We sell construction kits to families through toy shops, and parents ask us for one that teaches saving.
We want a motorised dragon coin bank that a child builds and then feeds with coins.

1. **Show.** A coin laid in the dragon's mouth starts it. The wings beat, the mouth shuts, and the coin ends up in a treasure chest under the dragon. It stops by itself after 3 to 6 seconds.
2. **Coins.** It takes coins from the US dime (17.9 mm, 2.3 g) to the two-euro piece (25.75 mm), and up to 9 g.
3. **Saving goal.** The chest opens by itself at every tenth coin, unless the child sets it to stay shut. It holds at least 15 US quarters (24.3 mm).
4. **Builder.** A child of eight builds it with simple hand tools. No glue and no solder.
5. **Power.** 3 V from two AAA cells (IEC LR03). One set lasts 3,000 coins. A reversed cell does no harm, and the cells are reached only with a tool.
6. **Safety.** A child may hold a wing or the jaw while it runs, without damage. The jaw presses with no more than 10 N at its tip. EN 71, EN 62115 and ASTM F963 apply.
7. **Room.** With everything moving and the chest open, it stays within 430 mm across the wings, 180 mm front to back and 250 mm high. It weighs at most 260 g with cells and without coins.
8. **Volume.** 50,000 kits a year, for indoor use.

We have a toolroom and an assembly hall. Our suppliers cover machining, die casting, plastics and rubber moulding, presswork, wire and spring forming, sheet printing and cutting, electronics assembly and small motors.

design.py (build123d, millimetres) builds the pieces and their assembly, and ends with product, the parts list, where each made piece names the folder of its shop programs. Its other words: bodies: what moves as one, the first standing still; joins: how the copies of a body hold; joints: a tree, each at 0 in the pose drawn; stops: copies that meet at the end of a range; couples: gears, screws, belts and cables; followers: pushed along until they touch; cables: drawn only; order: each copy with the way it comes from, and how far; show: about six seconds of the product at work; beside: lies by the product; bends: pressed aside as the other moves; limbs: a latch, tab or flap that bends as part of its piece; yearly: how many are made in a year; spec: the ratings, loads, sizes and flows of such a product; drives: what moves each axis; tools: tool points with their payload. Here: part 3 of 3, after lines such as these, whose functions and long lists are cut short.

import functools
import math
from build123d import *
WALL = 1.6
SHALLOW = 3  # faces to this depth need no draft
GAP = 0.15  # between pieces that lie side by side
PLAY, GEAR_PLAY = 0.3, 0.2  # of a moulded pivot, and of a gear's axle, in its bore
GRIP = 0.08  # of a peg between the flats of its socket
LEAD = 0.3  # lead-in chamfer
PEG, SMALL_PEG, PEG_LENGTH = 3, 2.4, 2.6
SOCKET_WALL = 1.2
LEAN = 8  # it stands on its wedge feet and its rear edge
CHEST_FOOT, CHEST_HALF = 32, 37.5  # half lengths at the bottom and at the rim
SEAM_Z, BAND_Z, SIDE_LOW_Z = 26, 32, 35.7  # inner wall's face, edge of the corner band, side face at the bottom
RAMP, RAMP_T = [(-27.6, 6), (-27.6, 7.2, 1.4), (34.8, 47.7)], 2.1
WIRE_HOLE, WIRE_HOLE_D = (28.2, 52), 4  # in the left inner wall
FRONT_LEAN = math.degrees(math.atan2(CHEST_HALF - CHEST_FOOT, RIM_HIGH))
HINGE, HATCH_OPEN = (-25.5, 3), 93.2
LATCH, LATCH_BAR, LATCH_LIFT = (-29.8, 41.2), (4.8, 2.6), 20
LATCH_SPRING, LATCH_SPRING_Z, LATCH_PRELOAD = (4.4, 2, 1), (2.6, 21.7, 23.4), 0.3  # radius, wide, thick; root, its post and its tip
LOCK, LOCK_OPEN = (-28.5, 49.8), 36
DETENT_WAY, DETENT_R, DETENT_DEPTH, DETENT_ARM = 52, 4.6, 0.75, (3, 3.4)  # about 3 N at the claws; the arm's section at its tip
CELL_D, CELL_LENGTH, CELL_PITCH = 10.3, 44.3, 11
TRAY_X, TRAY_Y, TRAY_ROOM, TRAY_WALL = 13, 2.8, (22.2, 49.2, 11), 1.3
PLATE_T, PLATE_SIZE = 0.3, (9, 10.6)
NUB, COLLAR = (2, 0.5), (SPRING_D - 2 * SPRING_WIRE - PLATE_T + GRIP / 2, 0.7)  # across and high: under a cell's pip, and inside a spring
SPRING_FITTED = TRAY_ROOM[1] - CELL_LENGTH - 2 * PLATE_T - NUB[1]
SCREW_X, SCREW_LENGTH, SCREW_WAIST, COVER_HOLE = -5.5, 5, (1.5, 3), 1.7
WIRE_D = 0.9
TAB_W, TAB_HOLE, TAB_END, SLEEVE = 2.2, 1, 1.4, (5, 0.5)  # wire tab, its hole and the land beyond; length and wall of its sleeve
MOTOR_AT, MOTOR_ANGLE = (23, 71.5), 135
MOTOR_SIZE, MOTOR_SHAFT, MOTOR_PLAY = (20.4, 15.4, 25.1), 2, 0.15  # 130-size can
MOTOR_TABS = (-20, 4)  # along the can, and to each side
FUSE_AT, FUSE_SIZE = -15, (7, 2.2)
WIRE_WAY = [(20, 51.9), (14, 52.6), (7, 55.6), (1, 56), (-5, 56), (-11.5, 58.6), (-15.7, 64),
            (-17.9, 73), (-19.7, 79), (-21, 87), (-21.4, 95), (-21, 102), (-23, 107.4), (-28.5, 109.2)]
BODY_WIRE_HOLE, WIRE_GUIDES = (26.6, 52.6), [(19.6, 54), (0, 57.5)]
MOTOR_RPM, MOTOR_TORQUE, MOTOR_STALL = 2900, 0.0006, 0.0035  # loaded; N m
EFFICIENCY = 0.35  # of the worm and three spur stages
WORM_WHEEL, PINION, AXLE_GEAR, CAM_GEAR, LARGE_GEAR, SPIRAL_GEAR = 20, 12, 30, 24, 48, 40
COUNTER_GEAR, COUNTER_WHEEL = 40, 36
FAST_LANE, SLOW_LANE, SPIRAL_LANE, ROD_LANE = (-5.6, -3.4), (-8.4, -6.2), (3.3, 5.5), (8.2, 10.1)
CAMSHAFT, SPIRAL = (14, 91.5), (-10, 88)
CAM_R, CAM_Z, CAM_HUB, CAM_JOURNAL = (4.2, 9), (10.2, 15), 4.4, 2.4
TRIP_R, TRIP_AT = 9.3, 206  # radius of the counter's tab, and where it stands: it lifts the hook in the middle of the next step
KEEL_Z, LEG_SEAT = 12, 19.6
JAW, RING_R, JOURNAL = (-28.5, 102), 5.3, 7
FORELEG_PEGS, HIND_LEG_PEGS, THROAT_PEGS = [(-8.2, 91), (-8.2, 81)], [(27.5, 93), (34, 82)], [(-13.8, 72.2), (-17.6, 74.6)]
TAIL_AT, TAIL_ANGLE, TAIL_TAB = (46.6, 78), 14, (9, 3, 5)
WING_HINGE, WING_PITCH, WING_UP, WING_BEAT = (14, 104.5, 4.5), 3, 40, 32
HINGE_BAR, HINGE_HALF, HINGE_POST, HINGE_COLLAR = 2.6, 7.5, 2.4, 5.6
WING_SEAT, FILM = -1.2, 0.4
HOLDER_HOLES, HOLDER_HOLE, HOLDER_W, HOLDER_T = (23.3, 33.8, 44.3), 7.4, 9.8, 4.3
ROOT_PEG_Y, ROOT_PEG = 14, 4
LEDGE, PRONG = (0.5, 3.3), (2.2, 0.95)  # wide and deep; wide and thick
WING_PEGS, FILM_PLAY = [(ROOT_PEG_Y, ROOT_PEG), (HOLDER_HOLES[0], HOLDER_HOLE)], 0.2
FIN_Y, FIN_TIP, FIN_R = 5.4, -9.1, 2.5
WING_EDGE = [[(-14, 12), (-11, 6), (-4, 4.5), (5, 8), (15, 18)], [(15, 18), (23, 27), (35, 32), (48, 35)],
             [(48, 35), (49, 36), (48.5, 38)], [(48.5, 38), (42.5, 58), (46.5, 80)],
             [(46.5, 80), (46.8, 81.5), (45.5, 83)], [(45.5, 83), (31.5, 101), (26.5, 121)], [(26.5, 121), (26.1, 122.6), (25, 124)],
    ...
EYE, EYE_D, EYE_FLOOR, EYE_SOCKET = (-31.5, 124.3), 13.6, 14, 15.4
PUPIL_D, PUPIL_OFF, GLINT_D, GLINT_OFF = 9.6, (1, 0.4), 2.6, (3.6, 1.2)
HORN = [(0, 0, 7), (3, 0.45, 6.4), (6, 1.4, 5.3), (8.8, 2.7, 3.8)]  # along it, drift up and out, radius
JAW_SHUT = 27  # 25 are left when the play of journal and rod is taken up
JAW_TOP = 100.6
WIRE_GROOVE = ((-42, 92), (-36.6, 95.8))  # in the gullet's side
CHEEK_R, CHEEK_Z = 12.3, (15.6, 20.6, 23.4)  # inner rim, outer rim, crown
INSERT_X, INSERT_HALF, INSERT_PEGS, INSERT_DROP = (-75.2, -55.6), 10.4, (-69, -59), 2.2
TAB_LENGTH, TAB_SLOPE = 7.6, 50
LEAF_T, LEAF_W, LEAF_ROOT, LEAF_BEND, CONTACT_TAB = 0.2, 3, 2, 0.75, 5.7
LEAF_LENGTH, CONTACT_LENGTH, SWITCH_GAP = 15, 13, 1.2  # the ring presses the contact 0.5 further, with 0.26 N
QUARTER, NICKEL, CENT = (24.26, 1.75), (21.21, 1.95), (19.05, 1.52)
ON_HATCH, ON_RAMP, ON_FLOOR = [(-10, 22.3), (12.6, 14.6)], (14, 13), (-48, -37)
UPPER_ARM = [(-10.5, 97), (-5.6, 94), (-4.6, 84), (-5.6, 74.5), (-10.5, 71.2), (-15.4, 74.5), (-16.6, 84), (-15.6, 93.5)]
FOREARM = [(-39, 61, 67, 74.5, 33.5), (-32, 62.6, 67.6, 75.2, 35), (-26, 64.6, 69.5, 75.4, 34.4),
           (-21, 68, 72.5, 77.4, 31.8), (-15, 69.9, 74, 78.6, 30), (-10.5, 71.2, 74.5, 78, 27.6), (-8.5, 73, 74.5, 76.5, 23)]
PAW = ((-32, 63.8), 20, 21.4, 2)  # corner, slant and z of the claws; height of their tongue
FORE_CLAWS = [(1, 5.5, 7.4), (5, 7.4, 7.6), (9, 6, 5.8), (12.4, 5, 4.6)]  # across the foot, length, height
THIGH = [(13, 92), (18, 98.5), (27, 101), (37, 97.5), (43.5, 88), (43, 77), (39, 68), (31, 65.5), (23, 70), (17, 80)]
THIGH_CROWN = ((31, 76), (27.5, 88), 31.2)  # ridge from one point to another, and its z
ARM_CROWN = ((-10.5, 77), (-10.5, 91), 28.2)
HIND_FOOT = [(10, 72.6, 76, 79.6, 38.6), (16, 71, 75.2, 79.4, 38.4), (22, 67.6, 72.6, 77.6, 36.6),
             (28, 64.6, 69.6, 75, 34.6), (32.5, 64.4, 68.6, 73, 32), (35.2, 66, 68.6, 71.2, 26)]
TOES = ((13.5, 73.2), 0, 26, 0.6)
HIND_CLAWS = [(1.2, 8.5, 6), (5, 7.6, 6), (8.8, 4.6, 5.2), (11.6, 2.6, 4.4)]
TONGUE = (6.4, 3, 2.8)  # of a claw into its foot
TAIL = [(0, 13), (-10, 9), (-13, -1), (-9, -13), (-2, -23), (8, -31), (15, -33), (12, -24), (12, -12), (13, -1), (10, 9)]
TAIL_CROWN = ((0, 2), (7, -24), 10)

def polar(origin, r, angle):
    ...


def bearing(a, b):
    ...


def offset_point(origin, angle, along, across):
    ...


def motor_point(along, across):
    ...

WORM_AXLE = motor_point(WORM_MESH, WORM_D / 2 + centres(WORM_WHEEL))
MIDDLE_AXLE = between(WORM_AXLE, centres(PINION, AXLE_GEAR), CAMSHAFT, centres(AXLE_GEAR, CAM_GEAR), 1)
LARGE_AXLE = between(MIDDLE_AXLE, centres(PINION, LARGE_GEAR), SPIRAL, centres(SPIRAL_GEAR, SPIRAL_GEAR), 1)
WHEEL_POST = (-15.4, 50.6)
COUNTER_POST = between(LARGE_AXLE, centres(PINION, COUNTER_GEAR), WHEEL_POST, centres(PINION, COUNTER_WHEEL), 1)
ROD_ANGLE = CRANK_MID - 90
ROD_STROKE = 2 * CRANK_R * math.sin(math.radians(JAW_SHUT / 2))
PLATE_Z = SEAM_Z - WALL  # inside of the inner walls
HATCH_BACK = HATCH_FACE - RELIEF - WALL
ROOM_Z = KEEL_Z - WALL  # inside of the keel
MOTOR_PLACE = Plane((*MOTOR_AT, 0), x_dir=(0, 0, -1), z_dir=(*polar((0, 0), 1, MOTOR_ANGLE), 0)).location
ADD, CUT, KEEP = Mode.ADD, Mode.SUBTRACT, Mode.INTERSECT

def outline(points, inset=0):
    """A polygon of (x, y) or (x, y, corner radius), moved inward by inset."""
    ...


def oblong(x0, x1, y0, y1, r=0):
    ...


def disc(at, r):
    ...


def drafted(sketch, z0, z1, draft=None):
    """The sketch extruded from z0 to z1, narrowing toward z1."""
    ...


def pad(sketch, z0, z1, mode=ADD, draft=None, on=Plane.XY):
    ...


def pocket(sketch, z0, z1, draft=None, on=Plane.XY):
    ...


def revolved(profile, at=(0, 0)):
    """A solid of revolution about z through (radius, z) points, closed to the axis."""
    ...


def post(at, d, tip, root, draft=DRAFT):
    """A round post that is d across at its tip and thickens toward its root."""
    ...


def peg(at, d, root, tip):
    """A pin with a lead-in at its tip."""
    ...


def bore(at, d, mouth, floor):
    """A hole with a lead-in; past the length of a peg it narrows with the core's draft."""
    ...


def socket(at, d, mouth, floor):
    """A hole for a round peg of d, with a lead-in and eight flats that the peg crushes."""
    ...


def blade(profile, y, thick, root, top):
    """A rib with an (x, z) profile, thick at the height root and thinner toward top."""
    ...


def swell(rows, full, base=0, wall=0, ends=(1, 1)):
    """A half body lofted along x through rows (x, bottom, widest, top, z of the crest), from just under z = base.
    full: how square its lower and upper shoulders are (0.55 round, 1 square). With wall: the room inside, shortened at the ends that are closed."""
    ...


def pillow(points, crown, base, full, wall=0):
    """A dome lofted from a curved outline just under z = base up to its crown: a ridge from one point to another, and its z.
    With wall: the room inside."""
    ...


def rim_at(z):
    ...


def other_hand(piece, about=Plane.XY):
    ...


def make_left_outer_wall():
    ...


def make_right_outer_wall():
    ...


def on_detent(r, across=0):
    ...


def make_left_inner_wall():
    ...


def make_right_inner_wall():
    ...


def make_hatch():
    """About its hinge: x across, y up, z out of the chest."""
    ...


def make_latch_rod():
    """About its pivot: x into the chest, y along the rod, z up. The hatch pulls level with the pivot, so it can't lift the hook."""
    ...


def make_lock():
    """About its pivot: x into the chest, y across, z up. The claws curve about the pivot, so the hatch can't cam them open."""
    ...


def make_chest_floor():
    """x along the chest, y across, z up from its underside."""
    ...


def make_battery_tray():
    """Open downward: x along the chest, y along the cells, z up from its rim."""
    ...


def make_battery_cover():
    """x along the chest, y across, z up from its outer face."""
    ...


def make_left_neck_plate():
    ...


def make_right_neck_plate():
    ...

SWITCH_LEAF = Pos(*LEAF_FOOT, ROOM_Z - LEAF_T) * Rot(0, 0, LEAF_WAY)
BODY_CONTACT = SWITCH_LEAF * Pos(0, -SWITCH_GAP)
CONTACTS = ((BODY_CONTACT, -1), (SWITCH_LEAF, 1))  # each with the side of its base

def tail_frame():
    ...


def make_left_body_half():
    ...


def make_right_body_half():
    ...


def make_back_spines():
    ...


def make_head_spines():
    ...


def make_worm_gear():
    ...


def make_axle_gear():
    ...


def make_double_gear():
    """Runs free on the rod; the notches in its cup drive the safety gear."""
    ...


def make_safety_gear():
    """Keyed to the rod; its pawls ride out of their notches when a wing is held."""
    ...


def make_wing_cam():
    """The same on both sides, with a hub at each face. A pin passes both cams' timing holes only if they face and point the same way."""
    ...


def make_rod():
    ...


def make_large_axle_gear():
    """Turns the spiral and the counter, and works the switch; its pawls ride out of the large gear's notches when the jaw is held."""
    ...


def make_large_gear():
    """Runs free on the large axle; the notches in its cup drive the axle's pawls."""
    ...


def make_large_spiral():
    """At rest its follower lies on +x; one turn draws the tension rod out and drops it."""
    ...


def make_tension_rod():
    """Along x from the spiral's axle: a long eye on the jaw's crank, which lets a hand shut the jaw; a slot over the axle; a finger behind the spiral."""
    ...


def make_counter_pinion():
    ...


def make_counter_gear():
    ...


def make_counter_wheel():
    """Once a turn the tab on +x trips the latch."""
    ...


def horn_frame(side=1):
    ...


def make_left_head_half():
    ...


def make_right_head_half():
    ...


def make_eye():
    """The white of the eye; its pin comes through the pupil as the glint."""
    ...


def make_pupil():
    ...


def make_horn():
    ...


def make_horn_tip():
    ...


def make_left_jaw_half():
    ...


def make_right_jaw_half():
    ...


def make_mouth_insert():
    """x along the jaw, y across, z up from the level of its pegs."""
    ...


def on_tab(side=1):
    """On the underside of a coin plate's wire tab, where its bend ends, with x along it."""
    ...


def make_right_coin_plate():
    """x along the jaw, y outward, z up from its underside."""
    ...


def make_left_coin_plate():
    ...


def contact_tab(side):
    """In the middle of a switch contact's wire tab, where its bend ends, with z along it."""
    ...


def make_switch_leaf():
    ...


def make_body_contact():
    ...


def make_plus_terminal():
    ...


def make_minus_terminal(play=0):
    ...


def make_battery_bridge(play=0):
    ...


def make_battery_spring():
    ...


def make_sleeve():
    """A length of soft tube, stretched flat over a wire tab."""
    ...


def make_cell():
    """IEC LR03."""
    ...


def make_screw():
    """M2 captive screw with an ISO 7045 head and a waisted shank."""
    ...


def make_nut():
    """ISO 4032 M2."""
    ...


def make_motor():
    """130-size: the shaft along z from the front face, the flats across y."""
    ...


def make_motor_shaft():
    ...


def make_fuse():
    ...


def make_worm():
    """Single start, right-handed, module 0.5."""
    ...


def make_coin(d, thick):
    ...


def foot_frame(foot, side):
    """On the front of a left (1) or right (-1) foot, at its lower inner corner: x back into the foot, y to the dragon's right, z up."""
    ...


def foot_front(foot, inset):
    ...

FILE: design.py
def leg(limbs, pegs, foot, inside):
    """A shell that is open toward the body, with two pegs for it and a socket for the claws."""
    (at, angle, z, lift), (length, wide, high) = foot, TONGUE
    seat = offset_point(at, angle, length - 1.8, lift + high / 2)
    with BuildPart() as room:
        add(limbs(WALL))
        add([post(spot, PEG + 0.8, LEG_SEAT, 40) for spot in pegs] + [post(seat, SMALL_PEG + 2 * SOCKET_WALL + 0.3, z + wide, 40)], mode=CUT)
    with BuildPart() as shell:
        add(limbs(0))
        add(room.part, mode=CUT)
        rim_at(LEG_SEAT)
        pocket(inside, LEG_SEAT - 1, z)
        # Notch and socket for the claws' tongue, and pegs for the body
        pocket(outline([offset_point(at, angle, a, lift + b)
                        for a, b in ((-1, -0.3), (length + 0.4, -0.3), (length + 0.4, high + 0.3), (-1, high + 0.3))]), LEG_SEAT - 1, z + wide)
        add(socket(seat, SMALL_PEG, z + wide, z + wide + 6), mode=CUT)
        add([peg(spot, PEG, LEG_SEAT + 0.2, LEG_SEAT - PEG_LENGTH) for spot in pegs])
    return shell.part


@functools.cache
def make_left_foreleg():
    arm = lambda wall: pillow(UPPER_ARM, ARM_CROWN, LEG_SEAT, 2.5, wall)
    forearm = lambda wall: swell(FOREARM, (0.85, 0.8), LEG_SEAT, wall, (0, 1)) - foot_front(PAW, wall + 0.3)
    return leg(lambda wall: [arm(wall), forearm(wall)], FORELEG_PEGS, PAW, outline([(-45, 55), (-13.6, 55), (-13.6, 77), (-17, 81), (-45, 81)]))


def make_right_foreleg():
    return other_hand(make_left_foreleg())


@functools.cache
def make_left_hind_leg():
    thigh = lambda wall: pillow(THIGH, THIGH_CROWN, LEG_SEAT, 2.25, wall)
    foot = lambda wall: swell(HIND_FOOT, (0.95, 0.85), LEG_SEAT, wall, (0, 1)) - foot_front(TOES, wall + 0.3)
    return leg(lambda wall: [thigh(wall), foot(wall)], HIND_LEG_PEGS, TOES, outline([(5, 65), (19, 65), (16.2, 80.5), (5, 80.5)]))


def make_right_hind_leg():
    return other_hand(make_left_hind_leg())


def claws(rows, lift):
    """Four claws on a bar, with a tongue and peg that go into the foot; z up from the claws' undersides."""
    length, wide, high = TONGUE
    with BuildPart() as piece:
        for y, reach, rise in rows:
            profile = Face(Wire([Edge.make_three_point_arc((0, rise), (-reach * 0.66, rise * 0.68), (-reach - 0.6, 0)),
                                 *Wire.make_polygon([(-reach - 0.6, 0), (0, 0), (0, rise)], close=False).edges()]))
            add(drafted(outline([(1, -y - 1.3), (1, 1.3 - y), (-reach * 0.5, 1.3 - y, 8), (-reach - 1, 0.4 - y), (-reach - 1, -0.4 - y),
                                 (-reach * 0.5, -y - 1.3, 8)]), 0, rise + 1, 2)[0] & Solid.extrude(Plane.XZ * profile, (0, -30, 0)))
        pad(oblong(-2, 0.5, -rows[-1][0], -rows[0][0]), 0, high + 1.4, draft=1.4)
        pocket(outline([(-0.1, -1), (-0.1, lift), (-0.2, 9), (2, 9), (2, -1)]), -2, 20, 0, Plane.XZ)
        pad(oblong(-0.6, length, -wide, -0.2), lift, lift + high)
        add(Pos(length - 1.8, 0, high / 2 + lift) * Plane.XZ.location * peg((0, 0), SMALL_PEG, wide - 0.2, wide + SHALLOW + LEAD))
    return piece.part


def make_left_fore_claws():
    return claws(FORE_CLAWS, PAW[3])


def make_right_fore_claws():
    return other_hand(make_left_fore_claws(), Plane.XZ)


def make_left_hind_claws():
    return claws(HIND_CLAWS, TOES[3])


def make_right_hind_claws():
    return other_hand(make_left_hind_claws(), Plane.XZ)


def make_tail():
    """A curled shell over the motor's end: y up, z away from the rump."""
    wide, thick, deep = TAIL_TAB
    with BuildPart() as room:
        add(pillow(TAIL, TAIL_CROWN, 0, 2.2, WALL))
        pocket(oblong(-thick - 1.3, 1.3, -wide / 2 - 1.3, wide / 2 + 1.3), 12, 2)
    with BuildPart() as tail:
        add(pillow(TAIL, TAIL_CROWN, 0, 2.2))
        add(room.part, mode=CUT)
        rim_at(0)
        pocket(oblong(GRIP / 2 - thick, -GRIP / 2, GRIP / 2 - wide / 2, wide / 2 - GRIP / 2), 2, deep)
        pocket(oblong(GRIP / 2 - thick, -GRIP / 2, GRIP / 2 - wide / 2, wide / 2 - GRIP / 2), deep, deep + 2.6, 4)
    return tail.part

# Wings: about the hinge, x along it, y along the span, z out of the upper face


def make_wing():
    """Flat film; its bones and border are printed."""
    with BuildPart() as wing:
        with BuildSketch():
            with BuildLine():
                for run in WING_EDGE:
                    Spline(*run)
            make_face()
            for y, d in WING_PEGS:
                with Locations((0, y)):
                    Circle(d / 2 + FILM_PLAY / 2, mode=CUT)
        extrude(amount=FILM, dir=(0, 0, 1))
    return wing.part


def make_wing_holder():
    bore_r, back, under = (HINGE_BAR + PLAY) / 2, HINGE_BAR / 2 + PLAY, WING_SEAT - HOLDER_T - 0.1
    ring = disc((0, 0), bore_r + 1.2)
    spine = outline([(back, 2), (back + 1.4, 1.2), (back + 2.2, WING_SEAT), (back + 2.2, WING_SEAT - 1.8), (back, WING_SEAT - 1.2)])
    fin = outline([(-5.2, WING_SEAT - 1), (-1.95, FIN_TIP, FIN_R), (1.95, FIN_TIP, FIN_R), (5.2, WING_SEAT - 1)])
    with BuildPart() as holder:
        pad(outline([(-7, 3), (7, 3), (9.4, 8, 3), (9.4, 16.5, 3), (-9.4, 16.5, 3), (-9.4, 8, 3)]), WING_SEAT, WING_SEAT - 1.8)
        pad(oblong(-HOLDER_W / 2, HOLDER_W / 2, ROOT_PEG_Y - 3.6, HOLDER_HOLES[-1] + HOLDER_W / 2, 3.4), WING_SEAT, WING_SEAT - HOLDER_T)
        add(blade(fin, FIN_Y, 2.2, WING_SEAT - 1, FIN_TIP - 0.5))
        add(Rot(0, 0, 90) * blade(outline([(FIN_Y, WING_SEAT - 1), (FIN_Y, FIN_TIP + 2.6), (ROOT_PEG_Y - 3, WING_SEAT - 3),
                                           (ROOT_PEG_Y - 3, WING_SEAT - 1)]), 0, 1.4, WING_SEAT - 1, FIN_TIP))
        for low, high in zip(HOLDER_HOLES, HOLDER_HOLES[1:]):
            pocket(oblong(1.2 - HOLDER_W / 2, HOLDER_W / 2 - 1.2, low + 3.6,
                          high - 3.6) - [disc((0, y), HOLDER_HOLE / 2 + 0.95) for y in (low, high)], WING_SEAT - HOLDER_T, WING_SEAT - WALL)
        # The clip has its jaws side by side: two over the bar and one under it
        pad(spine, 0.3 - HINGE_HALF, HINGE_HALF - 0.3, draft=0, on=Plane.YZ)
        jaw = lambda s: (ring - disc((0, 0), bore_r)) & outline([(-0.9, s * 0.6), (-0.9, s * 4), (back + 0.4, s * 4), (back + 0.4, s * 0.6)])
        for x0, x1, s in ((0.3 - HINGE_HALF, -3.4, 1), (-2.4, 2.4, -1), (3.4, HINGE_HALF - 0.3, 1)):
            pad(jaw(s), x0, x1, draft=0, on=Plane.YZ)
        add(socket((0, ROOT_PEG_Y), ROOT_PEG, WING_SEAT, under), mode=CUT)
        add([bore((0, y), HOLDER_HOLE, WING_SEAT, under) for y in HOLDER_HOLES[1:]], mode=CUT)
        add(post((0, HOLDER_HOLES[0]), HOLDER_HOLE - 2 * LEDGE[0], under, WING_SEAT + 0.1), mode=CUT)
        pocket(disc((0, HOLDER_HOLES[0]), HOLDER_HOLE / 2), under, WING_SEAT - LEDGE[1])
    return holder.part


def make_wing_retainer():
    """A peg for the root, and two prongs that snap under the ledge in the holder's first hole; two lugs centre the film."""
    at, r, catch, tip = (0, HOLDER_HOLES[0]), HOLDER_HOLE / 2 - LEDGE[0] - GAP, -FILM - LEDGE[1] - 0.05, -FILM - HOLDER_T
    across = lambda half: oblong(-half, half, at[1] - 6, at[1] + 6)
    barbs = revolved([(r, 0.2), (r, 0), (r + 0.08, catch), (r + LEDGE[0], catch), (r + LEDGE[0], catch - 0.15), (r - 0.05, tip)], at)
    with BuildPart() as retainer:
        pad(disc((0, ROOT_PEG_Y), 5.5) + disc(at, 5.2) + oblong(-4.4, 4.4, ROOT_PEG_Y, at[1]), 0, WALL)
        pocket((disc(at, r + 1.1) - disc(at, r)) & across(PRONG[0] / 2 + 0.1), -0.5, WALL + 0.5)
        add((barbs - post(at, 2 * (r - PRONG[1]), 0.3, tip - 0.1)) & drafted(across(PRONG[0] / 2), 0.3, tip - 0.1)[0])
        pad((disc(at, HOLDER_HOLE / 2) & oblong(-5, 5, at[1] - 1, at[1] + 1)) - across(2.4), 0, 0.05 - FILM)
        add(peg((0, ROOT_PEG_Y), ROOT_PEG, 0.2, -FILM - PEG_LENGTH))
    return retainer.part


# Assembly


def level(x, y, z=0):
    """Places a piece whose own z is up."""
    return Plane((x, y, z), x_dir=(1, 0, 0), z_dir=(0, 1, 0)).location


def wing_frame(side):
    raised = Pos(*WING_HINGE[:2], side * WING_HINGE[2]) * Rot(0, 0, -WING_PITCH) * Rot(-side * WING_UP, 0, 0)
    return raised * Plane((0, 0, 0), x_dir=(-side, 0, 0), z_dir=(0, 1, 0)).location


def meshed(a, teeth_a, turn_a, b, teeth_b, near=0):
    """The turn of the gear at b, nearest to the one given, that puts a gap against each tooth of the gear at a."""
    line, pitch = bearing(a, b), 360 / teeth_b
    turn = line + 180 - (0.5 - (line - turn_a) * teeth_a / 360) * pitch
    return turn + round((near - turn) / pitch) * pitch


def geared(at, turn):
    return Pos(*at) * Rot(0, 0, turn)


STAND = Pos(0, 0, CHEST_FOOT * math.sin(math.radians(LEAN))) * Rot(0, LEAN, 0) * Rot(90, 0, 0)  # the side plan, stood on the floor
LARGE_TURN = meshed(SPIRAL, SPIRAL_GEAR, ROD_ANGLE, LARGE_AXLE, SPIRAL_GEAR)
MIDDLE_TURN = meshed(LARGE_AXLE, LARGE_GEAR, LARGE_TURN, MIDDLE_AXLE, PINION)
CAM_TURN = meshed(MIDDLE_AXLE, AXLE_GEAR, MIDDLE_TURN, CAMSHAFT, CAM_GEAR)
WORM_GEAR_TURN = meshed(MIDDLE_AXLE, AXLE_GEAR, MIDDLE_TURN, WORM_AXLE, PINION)
WORM_TURN = 270 - (WORM_GEAR_TURN - MOTOR_ANGLE + 90) * WORM_WHEEL
COUNTER_TURN = meshed(LARGE_AXLE, PINION, LARGE_TURN, COUNTER_POST, COUNTER_GEAR, -12)
WHEEL_TURN = meshed(COUNTER_POST, PINION, COUNTER_TURN, WHEEL_POST, COUNTER_WHEEL, TRIP_AT)
RAMP_PLACE = Pos(*RAMP[1][:2]) * Rot(0, 0, bearing(*RAMP[1:]))
HATCH_PLACE = Pos(*HINGE) * Rot(0, 0, FRONT_LEAN + HATCH_OPEN) * Rot(0, -90, 0)
CELL_Y, CELL_END = TRAY_Y + TRAY_ROOM[2] - PLATE_SIZE[1] / 2, TRAY_ROOM[1] / 2 - PLATE_T
SLEEVE_TOP = TRAY_Y + TRAY_ROOM[2] + TRAY_WALL + 0.5 + SLEEVE[0]
PLUS_X, MINUS_X = TRAY_X - CELL_PITCH / 2, TRAY_X + CELL_PITCH / 2

if __name__ == "__main__":
    eyes = [Pos(*EYE, s * EYE_FLOOR) * Rot(0, 0, bearing((0, 0), GLINT_OFF)) * Rot(90 - 90 * s, 0, 0) for s in (1, -1)]
    sleeves = [frame * contact_tab(side) * Pos(0, 0, CONTACT_TAB - SLEEVE[0]) for frame, side in CONTACTS]
    sleeves += [level(0, JAW_TOP) * on_tab(s) * Pos(TAB_LENGTH + 0.3 - SLEEVE[0], 0, PLATE_T / 2) * Rot(0, 90, 0) * Rot(0, 0, 90) for s in (-1, 1)]
    sleeves += [level(x, SLEEVE_TOP - SLEEVE[0], CELL_END + PLATE_T / 2) for x in (PLUS_X, MINUS_X)]
    on_hatch = lambda at: STAND * HATCH_PLACE * Pos(*at, HATCH_BACK) * Rot(180, 0, 0)
    nickel = make_coin(*NICKEL)
    wing, holder, retainer, cam = make_wing(), make_wing_holder(), make_wing_retainer(), make_wing_cam()
    eye, pupil, horn, horn_tip = make_eye(), make_pupil(), make_horn(), make_horn_tip()
    spring, sleeve, cell = make_battery_spring(), make_sleeve(), make_cell()
    assembly = Compound(children=[
        STAND * make_left_outer_wall(),  # Left outer wall-1
        STAND * make_right_outer_wall(),  # Right outer wall-1
        STAND * make_left_inner_wall(),  # Left inner wall-1
        STAND * make_right_inner_wall(),  # Right inner wall-1
        STAND * HATCH_PLACE * make_hatch(),  # Hatch-1
        STAND * level(*LATCH) * make_latch_rod(),  # Latch rod-1
        STAND * level(*LOCK) * Rot(0, LOCK_OPEN, 0) * make_lock(),  # Lock-1
        STAND * level(0, TRAY_Y) * make_chest_floor(),  # Chest floor-1
        STAND * level(TRAY_X, TRAY_Y) * make_battery_tray(),  # Battery tray-1
        STAND * level(0, TRAY_Y - WALL) * make_battery_cover(),  # Battery cover-1
        STAND * level(SCREW_X, TRAY_Y + WALL) * make_nut(),  # Nut-1
        STAND * level(SCREW_X, TRAY_Y - WALL) * Rot(180, 0, 0) * make_screw(),  # Screw-1
        STAND * Pos(PLUS_X, CELL_Y, CELL_END + PLATE_T) * Rot(0, 180, 0) * make_plus_terminal(),  # Plus terminal-1
        STAND * Pos(MINUS_X, CELL_Y, CELL_END + PLATE_T) * Rot(0, 180, 0) * make_minus_terminal(),  # Minus terminal-1
        STAND * Pos(TRAY_X, CELL_Y, -CELL_END - PLATE_T) * make_battery_bridge(),  # Battery bridge-1
        STAND * Pos(PLUS_X, CELL_Y, -CELL_END) * spring,  # Battery spring-1
        STAND * Pos(MINUS_X, CELL_Y, CELL_END - SPRING_FITTED) * spring,  # Battery spring-2
        STAND * Pos(PLUS_X, CELL_Y, CELL_END - NUB[1] - CELL_LENGTH) * cell,  # Cell-1
        STAND * Pos(MINUS_X, CELL_Y, CELL_LENGTH + NUB[1] - CELL_END) * Rot(180, 0, 0) * cell,  # Cell-2
        STAND * make_left_neck_plate(),  # Left neck plate-1
        STAND * make_right_neck_plate(),  # Right neck plate-1
        STAND * make_left_body_half(),  # Left body half-1
        STAND * make_right_body_half(),  # Right body half-1
        STAND * make_back_spines(),  # Back spines-1
        STAND * MOTOR_PLACE * make_motor(),  # Motor-1
        STAND * MOTOR_PLACE * make_motor_shaft(),  # Motor shaft-1
        STAND * MOTOR_PLACE * Pos(0, MOTOR_SIZE[1] / 2, FUSE_AT) * Rot(-90, 0, 0) * make_fuse(),  # Fuse-1
        STAND * MOTOR_PLACE * Rot(0, 0, WORM_TURN) * make_worm(),  # Worm-1
        STAND * geared(WORM_AXLE, WORM_GEAR_TURN) * make_worm_gear(),  # Worm gear-1
        STAND * geared(MIDDLE_AXLE, MIDDLE_TURN) * make_axle_gear(),  # Axle gear-1
        STAND * geared(CAMSHAFT, CAM_TURN) * make_rod(),  # Rod-1
        STAND * geared(CAMSHAFT, CAM_TURN) * make_double_gear(),  # Double gear-1
        STAND * geared(CAMSHAFT, CAM_TURN) * make_safety_gear(),  # Safety gear-1
        *[STAND * geared(CAMSHAFT, CAM_TURN) * Pos(0, 0, s * sum(CAM_Z) / 2) * cam for s in (1, -1)],  # Wing cam
        STAND * geared(LARGE_AXLE, LARGE_TURN) * make_large_axle_gear(),  # Large axle gear-1
        STAND * geared(LARGE_AXLE, LARGE_TURN) * make_large_gear(),  # Large gear-1
        STAND * geared(LARGE_AXLE, LARGE_TURN) * make_counter_pinion(),  # Counter pinion-1
        STAND * geared(SPIRAL, ROD_ANGLE) * make_large_spiral(),  # Large spiral-1
        STAND * geared(SPIRAL, ROD_ANGLE) * make_tension_rod(),  # Tension rod-1
        STAND * geared(COUNTER_POST, COUNTER_TURN) * make_counter_gear(),  # Counter gear-1
        STAND * geared(WHEEL_POST, WHEEL_TURN) * make_counter_wheel(),  # Counter wheel-1
        STAND * BODY_CONTACT * make_body_contact(),  # Body contact-1
        STAND * SWITCH_LEAF * make_switch_leaf(),  # Switch leaf-1
        *[STAND * place * sleeve for place in sleeves],  # Sleeve
        STAND * make_left_head_half(),  # Left head half-1
        STAND * make_right_head_half(),  # Right head half-1
        STAND * make_head_spines(),  # Head spines-1
        *[STAND * place * eye for place in eyes],  # Eye
        *[STAND * place * Pos(math.hypot(*PUPIL_OFF), 0, 1.2) * pupil for place in eyes],  # Pupil
        *[STAND * horn_frame(s).location * horn for s in (1, -1)],  # Horn
        *[STAND * horn_frame(s).location * Pos(HORN[-1][1], 0, HORN[-1][0]) * horn_tip for s in (1, -1)],  # Horn tip
        STAND * make_left_jaw_half(),  # Left jaw half-1
        STAND * make_right_jaw_half(),  # Right jaw half-1
        STAND * level(0, JAW_TOP - INSERT_DROP) * make_mouth_insert(),  # Mouth insert-1
        STAND * level(0, JAW_TOP) * make_left_coin_plate(),  # Left coin plate-1
        STAND * level(0, JAW_TOP) * make_right_coin_plate(),  # Right coin plate-1
        STAND * make_left_foreleg(),  # Left foreleg-1
        STAND * make_right_foreleg(),  # Right foreleg-1
        STAND * make_left_hind_leg(),  # Left hind leg-1
        STAND * make_right_hind_leg(),  # Right hind leg-1
        STAND * foot_frame(PAW, 1) * make_left_fore_claws(),  # Left fore claws-1
        STAND * foot_frame(PAW, -1) * make_right_fore_claws(),  # Right fore claws-1
        STAND * foot_frame(TOES, 1) * make_left_hind_claws(),  # Left hind claws-1
        STAND * foot_frame(TOES, -1) * make_right_hind_claws(),  # Right hind claws-1
        STAND * tail_frame().location * make_tail(),  # Tail-1
        *[STAND * wing_frame(s) * holder for s in (1, -1)],  # Wing holder
        *[STAND * wing_frame(s) * Pos(0, 0, WING_SEAT + FILM * (s > 0)) * Rot(0, 180 * (s > 0), 0) * wing for s in (1, -1)],  # Wing
        *[STAND * wing_frame(s) * Pos(0, 0, WING_SEAT + FILM) * retainer for s in (1, -1)],  # Wing retainer
        on_hatch(ON_HATCH[0]) * make_coin(*QUARTER),  # Quarter-1
        on_hatch(ON_HATCH[1]) * nickel,  # Nickel-1
        Pos(*ON_FLOOR) * nickel,  # Nickel-2
        STAND * RAMP_PLACE * Pos(ON_RAMP[0], 0, ON_RAMP[1]) * level(0, 0) * make_coin(*CENT),  # Cent-1
    ])


# Product


def place(*point):
    """A point of the side plan, as the product stands."""
    return [round(v, 3) for v in (STAND * Pos(*point)).position]


def toward(*way):
    """A direction of the side plan, as the product stands."""
    return [round(v, 5) for v in ((STAND * Pos(*way)).position - STAND.position).normalized()]


def both(name):
    return [f"Left {name}-1", f"Right {name}-1"]


def moulded(name, finish, material="ABS"):
    return {name: {"folder": name.lower().replace(" ", "_"), "material": material, "finish": finish}}


def hinge(name, at, axis=(0, 0, 1), **more):
    return {"name": name, "type": "hinge", "on": "chest", "moves": name, "at": place(*at), "axis": toward(*axis), **more}


def put(copy, way=None, travel=None):
    return {"put": [copy], "from": toward(*way), "travel": travel} if way else {"put": [copy]}


def group(name, first, *steps):
    return {"group": name, "steps": [put(first), *steps]}


def out_of(frame, way=(0, 0, 1)):
    """A direction of a piece's own frame in the side plan."""
    return tuple((frame * Pos(*way)).position - frame.position)


def wire(colour, *runs, d=WIRE_D):
    """A lead through runs of (body, points of the side plan)."""
    points = [(body, Vector(*p)) for body, *spots in runs for p in spots]
    ahead = [(b - a).normalized() for (_, a), (_, b) in zip(points, points[1:])]
    return {"d": d, "finish": f"{colour} plastic",
            "through": [[body, place(*p), toward(*(u + v))] for (body, p), u, v in zip(points, ahead[:1] + ahead, ahead + ahead[-1:])]}


RED, GREY, WHITE = "#d81a22 plastic", "#55585e plastic", "white plastic"
LEFT, RIGHT, UP, DOWN = (0, 0, 1), (0, 0, -1), (0, 1, 0), (0, -1, 0)
HANDS = (("Left", 1, 1), ("Right", 2, -1))  # name, number of the copy, side
MOTOR_UNIT = "DC motor 130-size 3 V 0.12 A, with worm, resettable fuse and leads"
RATIO = WORM_WHEEL * AXLE_GEAR / PINION * LARGE_GEAR / PINION

pieces = {}
for name in ("outer wall", "inner wall", "neck plate", "fore claws", "hind claws"):
    pieces |= moulded(f"Left {name}", GREY) | moulded(f"Right {name}", GREY)
for name in ("body half", "head half", "jaw half", "foreleg", "hind leg"):
    pieces |= moulded(f"Left {name}", RED) | moulded(f"Right {name}", RED)
for name in ("Hatch", "Chest floor", "Battery tray", "Battery cover", "Back spines", "Head spines", "Horn tip"):
    pieces |= moulded(name, GREY)
for name in ("Latch rod", "Lock", "Mouth insert", "Pupil", "Horn", "Tail", "Wing holder", "Wing retainer"):
    pieces |= moulded(name, RED)
for name in ("Worm gear", "Axle gear", "Double gear", "Safety gear", "Wing cam", "Large axle gear",
             "Large gear", "Large spiral", "Tension rod", "Counter pinion", "Counter gear", "Counter wheel"):
    pieces |= moulded(name, WHITE, "acetal (POM)")
pieces |= moulded("Eye", WHITE)
pieces |= {
    "Wing": {"folder": "wing", "material": "PP", "finish": "#f4686c plastic", "flexible": True},
    "Rod": {"folder": "rod", "material": "stainless steel 304", "finish": "steel"},
    "Left coin plate": {"folder": "left_coin_plate", "material": "steel DC01", "finish": "nickel"},
    "Right coin plate": {"folder": "right_coin_plate", "material": "steel DC01", "finish": "nickel"},
    "Plus terminal": {"folder": "plus_terminal", "material": "steel DC01", "finish": "nickel"},
    "Minus terminal": {"folder": "minus_terminal", "material": "steel DC01", "finish": "nickel", "set": True},
    "Battery bridge": {"folder": "battery_bridge", "material": "steel DC01", "finish": "nickel", "set": True},
    "Battery spring": {"folder": "battery_spring", "material": "spring steel", "finish": "nickel"},
    "Body contact": {"folder": "body_contact", "material": "phosphor bronze", "finish": "nickel", "flexible": True},
    "Switch leaf": {"folder": "switch_leaf", "material": "phosphor bronze", "finish": "nickel", "flexible": True},
    "Motor": {"bought": MOTOR_UNIT, "material": "steel", "finish": "zinc steel", "grams": 22},
    "Motor shaft": {"bought": MOTOR_UNIT, "material": "steel", "finish": "steel", "grams": 1},
    "Worm": {"bought": MOTOR_UNIT, "material": "acetal (POM)", "finish": WHITE, "grams": 0.2},
    "Fuse": {"bought": MOTOR_UNIT, "material": "HDPE", "finish": "brown plastic", "grams": 0.2},
    "Cell": {"bought": "AAA alkaline cell LR03 1.5 V", "material": "steel", "finish": "nickel", "grams": 11.5},
    "Sleeve": {"bought": "silicone sleeve tube 1.5 x 2.5, 5 long", "material": "silicone", "finish": "clear", "grams": 0.02},
    "Quarter": {"bought": "US quarter dollar coin", "material": "nickel silver", "finish": "nickel", "grams": 5.67, "prop": True},
    "Nickel": {"bought": "US five cent coin", "material": "nickel silver", "finish": "nickel", "grams": 5, "prop": True},
    "Cent": {"bought": "US one cent coin", "material": "zinc", "finish": "copper", "grams": 2.5, "prop": True},
    "Screw": {"bought": "captive cross pan-head screw M2 x 5", "material": "steel", "finish": "zinc steel", "grams": 0.2,
              "threads": [{"male": True, "d": 2, "pitch": 0.4, "from": [0, 0, -SCREW_WAIST[1]], "to": [0, 0, -SCREW_LENGTH]}]},
    "Nut": {"bought": "ISO4032 M2"},
}

presses = [both("body half"), both("head half"), both("jaw half"), ["Body contact-1", "Left body half-1"],
           ["Switch leaf-1", "Left body half-1"], ["Tail-1", "Left body half-1"], ["Nut-1", "Chest floor-1"],
           ["Plus terminal-1", "Battery tray-1"], ["Minus terminal-1", "Battery tray-1"], ["Battery bridge-1", "Battery tray-1"],
           ["Counter pinion-1", "Large axle gear-1"], ["Safety gear-1", "Rod-1"]]
for hand, n, _ in HANDS:
    presses += [[f"{hand} {a}-1", f"{hand} {b}-1"] for a, b in (("outer wall", "inner wall"), ("inner wall", "body half"),
                                                                ("neck plate", "body half"), ("head half", "body half"), ("foreleg", "body half"),
                                                                ("hind leg", "body half"), ("fore claws", "foreleg"), ("hind claws", "hind leg"))]
    presses += [[f"{a}-{n}", f"{b}-{n}"] for a, b in (("Pupil", "Eye"), ("Horn tip", "Horn"))]
    presses += [[f"Eye-{n}", f"{hand} head half-1"], [f"Horn-{n}", f"{hand} head half-1"], [f"Wing cam-{n}", "Rod-1"],
                ["Mouth insert-1", f"{hand} jaw half-1"], [f"{hand} coin plate-1", "Mouth insert-1"]]
crimps = [["Battery bridge-1", "Battery spring-1"], ["Minus terminal-1", "Battery spring-2"]]
TABS = ["Body contact-1", "Switch leaf-1", *both("coin plate"), "Plus terminal-1", "Minus terminal-1"]
presses += [[f"Sleeve-{k + 1}", tab] for k, tab in enumerate(TABS)]
snaps = [["Chest floor-1", wall] for wall in both("inner wall")] + [[f"Wing retainer-{n}", f"Wing holder-{n}"] for _, n, _ in HANDS]

order = [
    group("body contact", "Body contact-1", put("Sleeve-1", RIGHT, 8)),
    group("switch leaf", "Switch leaf-1", put("Sleeve-2", RIGHT, 8)),
    group("motor", "Motor-1", put("Motor shaft-1", out_of(MOTOR_PLACE), 45),
          put("Worm-1", out_of(MOTOR_PLACE), 15), put("Fuse-1", out_of(MOTOR_PLACE, UP), 5),
          put("Worm gear-1", out_of(MOTOR_PLACE, UP), 5)),
    group("camshaft", "Rod-1", put("Safety gear-1", LEFT, 25), put("Double gear-1", RIGHT, 25), put("Wing cam-1", LEFT, 15)),
    group("mouth", "Mouth insert-1",
          *(step for hand, n, _ in HANDS
            for step in (put(f"{hand} coin plate-1", UP, 10), put(f"Sleeve-{n + 2}", out_of(level(0, 0) * on_tab(), (1, 0, 0)), 8)))),
    *(group(f"eye {n}", f"Eye-{n}", put(f"Pupil-{n}", (0, 0, s), 5)) for _, n, s in HANDS),
    *(group(f"horn {n}", f"Horn-{n}", put(f"Horn tip-{n}", (1, 0, 0), 5)) for _, n, _ in HANDS),
    group("dragon", "Left body half-1",
          *(put(copy, RIGHT, 45) for copy in ("@body contact", "@switch leaf", "@motor", "Tension rod-1", "Large spiral-1", "@camshaft", "Large axle gear-1",
                                              "Axle gear-1", "Large gear-1", "Wing cam-2", "Back spines-1", "Right body half-1", "Counter pinion-1")),
          put("Left jaw half-1", LEFT, 40), put("@mouth", RIGHT, 35), put("Right jaw half-1", RIGHT, 35),
          put("Left head half-1", LEFT, 35), put("Head spines-1", RIGHT, 25), put("Right head half-1", RIGHT, 35),
          *(step for _, n, s in HANDS for step in (put(f"@eye {n}", (0, 0, s), 12), put(f"@horn {n}", (1, 0, 0), 8)))),
    group("floor", "Chest floor-1", put("Nut-1", UP, 5)),
    group("minus contact", "Minus terminal-1", put("Battery spring-2", RIGHT, 5)),
    group("bridge", "Battery bridge-1", put("Battery spring-1", LEFT, 5)),
    group("tray", "Battery tray-1", put("Plus terminal-1", DOWN, 25), put("@minus contact", DOWN, 25), put("@bridge", DOWN, 25)),
    *(group(f"{hand} {limb}", f"{hand} {limb}-1", put(f"{hand} {toes}-1", (0, 0, -s), 25))
      for hand, _, s in HANDS for limb, toes in (("foreleg", "fore claws"), ("hind leg", "hind claws"))),
    *(group(f"wing {n}", f"Wing holder-{n}", put(f"Wing-{n}", out_of(wing_frame(s)), 8), put(f"Wing retainer-{n}", out_of(wing_frame(s)), 8))
      for _, n, s in HANDS),
    # The dragon stands at rest, its gears' dots facing; two pins through the wall's timing holes hold the counter until it is in
    put("Right inner wall-1"),
    *(put(copy, LEFT, 60) for copy in ("Latch rod-1", "Counter wheel-1", "Counter gear-1", "Lock-1")),
    {"put": ["Hatch-1", "@floor"], "from": toward(*LEFT), "travel": 60},
    *(put(copy, LEFT, 60) for copy in ("@tray", "@dragon", "Left inner wall-1")),
    # The three leads are drawn through the left wall as it goes on, and are then joined to the cells' tabs from outside
    *({"put": [copy], "path": [[6 * v for v in toward(*UP)], [10 * v for v in toward(*LEFT)]]} for copy in ("Sleeve-5", "Sleeve-6")),
    *(put(copy, (0, 0, s), 30) for hand, _, s in HANDS
      for copy in (f"{hand} neck plate-1", f"{hand} outer wall-1", f"@{hand} foreleg", f"@{hand} hind leg")),
    put("Tail-1", out_of(tail_frame().location), 12),
    *(put(f"@wing {n}", out_of(wing_frame(s), UP), 12) for _, n, s in HANDS),
    put("Cell-1", DOWN, 20), put("Cell-2", DOWN, 20),
    {"put": ["Battery cover-1"], "path": [[2 * v for v in toward(-1, 0, 0)], [10 * v for v in toward(*DOWN)]]},
    put("Screw-1", DOWN, 10) | {"lead": 0.4, "at": place(SCREW_X, TRAY_Y, 0)},  # it comes threaded through the cover, and goes in with it
    put("Cent-1", out_of(RAMP_PLACE, (-1, 0.3, 0)), 30),
    *(put(copy, UP, 8) for copy in ("Quarter-1", "Nickel-1", "Nickel-2")),
]


def through_chest(k, x):
    """Lead number k of three, from its sleeve on the battery tray up between the left walls and into the body."""
    (hx, hy), (bx, by), (dx, dy), tab = WIRE_HOLE, BODY_WIRE_HOLE, polar((0, 0), 0.6, 120 * k), CELL_END + PLATE_T / 2
    return [(x, SLEEVE_TOP, tab), (x, SLEEVE_TOP + 2.6, tab + 2.2), (x + 0.8 * k, 31, SEAM_Z + 3.6),
            (hx + dx - 1, hy - 7, SEAM_Z + 4.4 + k), (hx + dx, hy + dy - 1.6, SEAM_Z + 2.6), (hx + dx, hy + dy + 0.3, PLATE_Z - 1),
            (bx + dx + 0.6, by + dy - 0.2, KEEL_Z + 4), (bx + dx, by + dy, ROOM_Z - 0.5)]


def through_body(z):
    """Along the keel behind its guides, over the saddles in the neck and over the jaw's ring, in the lane at z."""
    return [(x, y, z) for x, y in WIRE_WAY]


def into_jaw(side):
    """Into the left (1) or right (-1) cheek, down the groove in the gullet's side, and under the apron to the coin plate's sleeve."""
    end = (level(0, JAW_TOP) * on_tab(-side) * Pos(TAB_LENGTH, 0, PLATE_T / 2)).position
    groove = [(*at, CHEEK_Z[0] + 0.6) for at in WIRE_GROOVE[::-1]]
    way = [(-35.4, 105, 14.5), (-35, 100.5, 17), *groove, (-44.2, 92.3, 14.2), (-45.2, 93.2, 11), (-46.6, 93.7, 8.4), (-50, 94, 7)]
    return [(x, y, side * z) for x, y, z in way] + [tuple(end)]


def onto_tab(contact, side):
    """From the wires' lane up onto a switch contact's tab."""
    end = (contact * contact_tab(side) * Pos(0, 0, CONTACT_TAB)).position
    return [tuple(end + Vector(2.2, -0.9, -2.6)), tuple(end)]


def on_motor(side, along=MOTOR_TABS[0], out=1):
    return (*motor_point(along, MOTOR_SIZE[1] / 2 + out), side)


fuse_legs = [on_motor(z, FUSE_AT - FUSE_SIZE[0] / 2 + 0.6, FUSE_SIZE[1] / 2) for z in (-1.2, 1.8)]
cables = [
    wire("red", ("chest", *through_chest(0, PLUS_X), on_motor(5.6, FUSE_AT - 3, 3), fuse_legs[1])),
    wire("red", ("chest", fuse_legs[0], on_motor(1.2, MOTOR_TABS[0] + 0.4, 1), on_motor(MOTOR_TABS[1])), d=0.5),
    wire("grey", ("chest", on_motor(-MOTOR_TABS[1]), (25, 51.3, -2), *through_body(0.4), (-33, 108.2, 4), (-35, 107, 9.5)), ("jaw", *into_jaw(1))),
    wire("blue", ("chest", *through_chest(1, MINUS_X), (24, 51.4, 3.4), *through_body(-0.8), (-33, 108.2, -4), (-35, 107, -9.5)), ("jaw", *into_jaw(-1))),
    wire("grey", ("chest", on_motor(-MOTOR_TABS[1]), (25, 50.9, -3.4), (17, 50.8, -1.8), *onto_tab(SWITCH_LEAF, 1))),
    wire("blue", ("chest", *through_chest(2, MINUS_X + 0.5), (23.6, 53.6, 4), (21.4, 55.8, 1.6), *onto_tab(BODY_CONTACT, -1))),
]

product = {
    "name": "Robotic dragon bank",
    "yearly": 50000,
    "pieces": pieces,
    "bodies": {
        "chest": ["Right inner wall-1"],
        "hatch": ["Hatch-1", "Quarter-1", "Nickel-1"],
        "latch": ["Latch rod-1"],
        "lock": ["Lock-1"],
        "rotor": ["Motor shaft-1", "Worm-1"],
        "worm gear": ["Worm gear-1"],
        "axle gear": ["Axle gear-1"],
        "camshaft": ["Rod-1", "Double gear-1", "Safety gear-1", "Wing cam-1", "Wing cam-2"],
        "large gear": ["Large axle gear-1", "Large gear-1", "Counter pinion-1"],
        "spiral": ["Large spiral-1"],
        "tension rod": ["Tension rod-1"],
        "counter gear": ["Counter gear-1"],
        "counter wheel": ["Counter wheel-1"],
        "jaw": [*both("jaw half"), "Mouth insert-1", *both("coin plate"), "Sleeve-3", "Sleeve-4"],
        **{f"{hand.lower()} wing": [f"Wing holder-{n}", f"Wing-{n}", f"Wing retainer-{n}"] for hand, n, _ in HANDS},
    },
    "joins": [*([*pair, "press"] for pair in presses), *([*pair, "snap"] for pair in snaps), *([*pair, "crimp"] for pair in crimps),
              ["Quarter-1", "Hatch-1", "rests"], ["Nickel-1", "Hatch-1", "rests"], ["Cent-1", "Left inner wall-1", "rests"]],
    "joints": [
        hinge("spiral", SPIRAL, RIGHT),
        hinge("large gear", LARGE_AXLE, RIGHT),
        hinge("axle gear", MIDDLE_AXLE, RIGHT),
        hinge("worm gear", WORM_AXLE, RIGHT),
        hinge("camshaft", CAMSHAFT, RIGHT),
        hinge("rotor", MOTOR_AT, out_of(MOTOR_PLACE)),
        hinge("counter gear", COUNTER_POST, RIGHT),
        hinge("counter wheel", WHEEL_POST, RIGHT),
        {"name": "tension rod", "type": "slide", "on": "chest", "moves": "tension rod", "at": place(*SPIRAL, sum(ROD_LANE) / 2),
         "axis": toward(*polar((0, 0), 1, ROD_ANGLE), 0), "range": [0, round(ROD_STROKE, 2)]},
        hinge("jaw", JAW, RIGHT, range=[0, JAW_SHUT]),
        *(hinge(f"{hand.lower()} wing", wing_frame(s).position, out_of(wing_frame(s), (1, 0, 0)), range=[-WING_BEAT, 0]) for hand, _, s in HANDS),
        hinge("latch", LATCH, RIGHT, range=[0, LATCH_LIFT]),
        hinge("hatch", HINGE, RIGHT, range=[0, HATCH_OPEN], holds_by="hand"),
        hinge("lock", LOCK, LEFT, range=[0, LOCK_OPEN], holds_by=["Lock-1", "Left inner wall-1"]),
    ],
    "couples": [
        {"follows": "large gear", "drive": "spiral", "ratio": -1, "between": ["Large axle gear-1", "Large spiral-1"]},
        {"follows": "axle gear", "drive": "large gear", "ratio": -LARGE_GEAR / PINION, "between": ["Axle gear-1", "Large gear-1"]},
        {"follows": "camshaft", "drive": "axle gear", "ratio": -AXLE_GEAR / CAM_GEAR, "between": ["Double gear-1", "Axle gear-1"]},
        {"follows": "worm gear", "drive": "axle gear", "ratio": -AXLE_GEAR / PINION, "between": ["Worm gear-1", "Axle gear-1"]},
        {"follows": "rotor", "drive": "worm gear", "ratio": WORM_WHEEL, "between": ["Worm-1", "Worm gear-1"]},
        {"follows": "counter gear", "drive": "large gear", "ratio": -PINION / COUNTER_GEAR, "between": ["Counter gear-1", "Counter pinion-1"]},
        {"follows": "counter wheel", "drive": "counter gear", "ratio": -PINION / COUNTER_WHEEL, "between": ["Counter wheel-1", "Counter gear-1"]},
    ],
    "followers": [
        {"joint": "tension rod", "between": ["Tension rod-1", "Large spiral-1"], "toward": -1},
        {"joint": "jaw", "between": ["Left jaw half-1", "Tension rod-1"], "toward": -1},
        *({"joint": f"{hand.lower()} wing", "between": [f"Wing holder-{n}", f"Wing cam-{n}"], "toward": -1} for hand, n, _ in HANDS),
        {"joint": "latch", "between": ["Latch rod-1", "Counter wheel-1", "Hatch-1"], "toward": -1},
        {"joint": "latch spring", "between": ["latch spring", "Left inner wall-1"], "toward": -1},
        {"joint": "lock detent", "between": ["lock detent", "Lock-1"], "toward": -1},
        {"joint": "switch leaf", "between": ["switch leaf", "Large axle gear-1"], "toward": -1},
    ],

    "limbs": [
        {"name": "latch spring", "of": "Latch rod-1", "at": place(LATCH[0] + LATCH_SPRING[0], LATCH[1], LATCH_SPRING_Z[0] + 0.2), "axis": toward(-1, 0, 0),
         "box": [[LATCH_BAR[0] / 2 + 0.5, -PLATE_Z, -1], [LATCH_SPRING[0] + LATCH_SPRING[1], -LATCH_SPRING_Z[0] - 0.2, 1]], "range": [0, 7]},
        {"name": "lock detent", "of": "Left inner wall-1", "at": place(*on_detent(DETENT_R + 0.3 + DETENT_ARM[0] / 2), PLATE_Z - 0.2),
         "axis": toward(*polar((0, 0), 1, DETENT_WAY - 90), 0), "box": [[-27.3, 52.16, -0.5], [-21, 57.6, PLATE_Z - 0.2]], "range": [0, 1.7]},
        {"name": "switch leaf", "of": "Switch leaf-1", "at": place(*(SWITCH_LEAF * Pos(LEAF_ROOT + 0.2, LEAF_T / 2, -LEAF_W)).position), "axis": toward(*RIGHT),
         "box": [[LEAF_ROOT + 0.2, -0.5, -5], [LEAF_LENGTH + 1, 0.6, -0.5]], "range": [0, 12]},
    ],
    "stops": [{"joint": "jaw", "at": 0, "between": ["Left jaw half-1", "Left neck plate-1"]},
              *({"joint": "latch", "at": at, "between": ["Latch rod-1", "Right inner wall-1"]} for at in (0, LATCH_LIFT)),
              *({"joint": "lock", "at": at, "between": ["Lock-1", "Right inner wall-1"]} for at in (0, LOCK_OPEN))],
    "tools": [{"on": "Mouth insert-1", "at": place(sum(INSERT_X) / 2, JAW_TOP + PLATE_T, 0), "payload_kg": 0.009}],  # a coin of 26 mm
    "bends": [["Body contact-1", "Switch leaf-1"]],
    "drives": [{"joint": "spiral", "by": ["Motor-1", "Motor shaft-1"], "rated": round(MOTOR_TORQUE * RATIO * EFFICIENCY, 3),
                "peak": round(MOTOR_STALL * RATIO * EFFICIENCY, 3), "speed": round(MOTOR_RPM * 6 / RATIO)}],
    # Supply: two LR03 cells in series, 3 V; the motor takes 0.12 A at work and 0.53 A stalled. There is no board and no hand switch.
    # Red: plus through the resettable fuse to the motor. Grey: motor to the left coin plate and to the switch leaf.
    # Blue: minus to the right coin plate and to the body's contact. A coin across the plates starts the motor; the switch shuts beside it
    # after 15 degrees of the spiral, before the jaw moves, and snaps open 2 degrees short of a turn, when the jaw has fallen back.
    "cables": cables,
    "order": order,
    "beside": ["Nickel-2"],
    "show": [{"move": {"hatch": HATCH_OPEN}, "seconds": 1},
             {"move": {"spiral": 360}, "seconds": 4, "steady": True}, {"move": {"hatch": 0}, "seconds": 0.6},
             {"move": {"lock": LOCK_OPEN}, "seconds": 0.5}],
    "spec": {"grams": 220, "volts": 3},
}
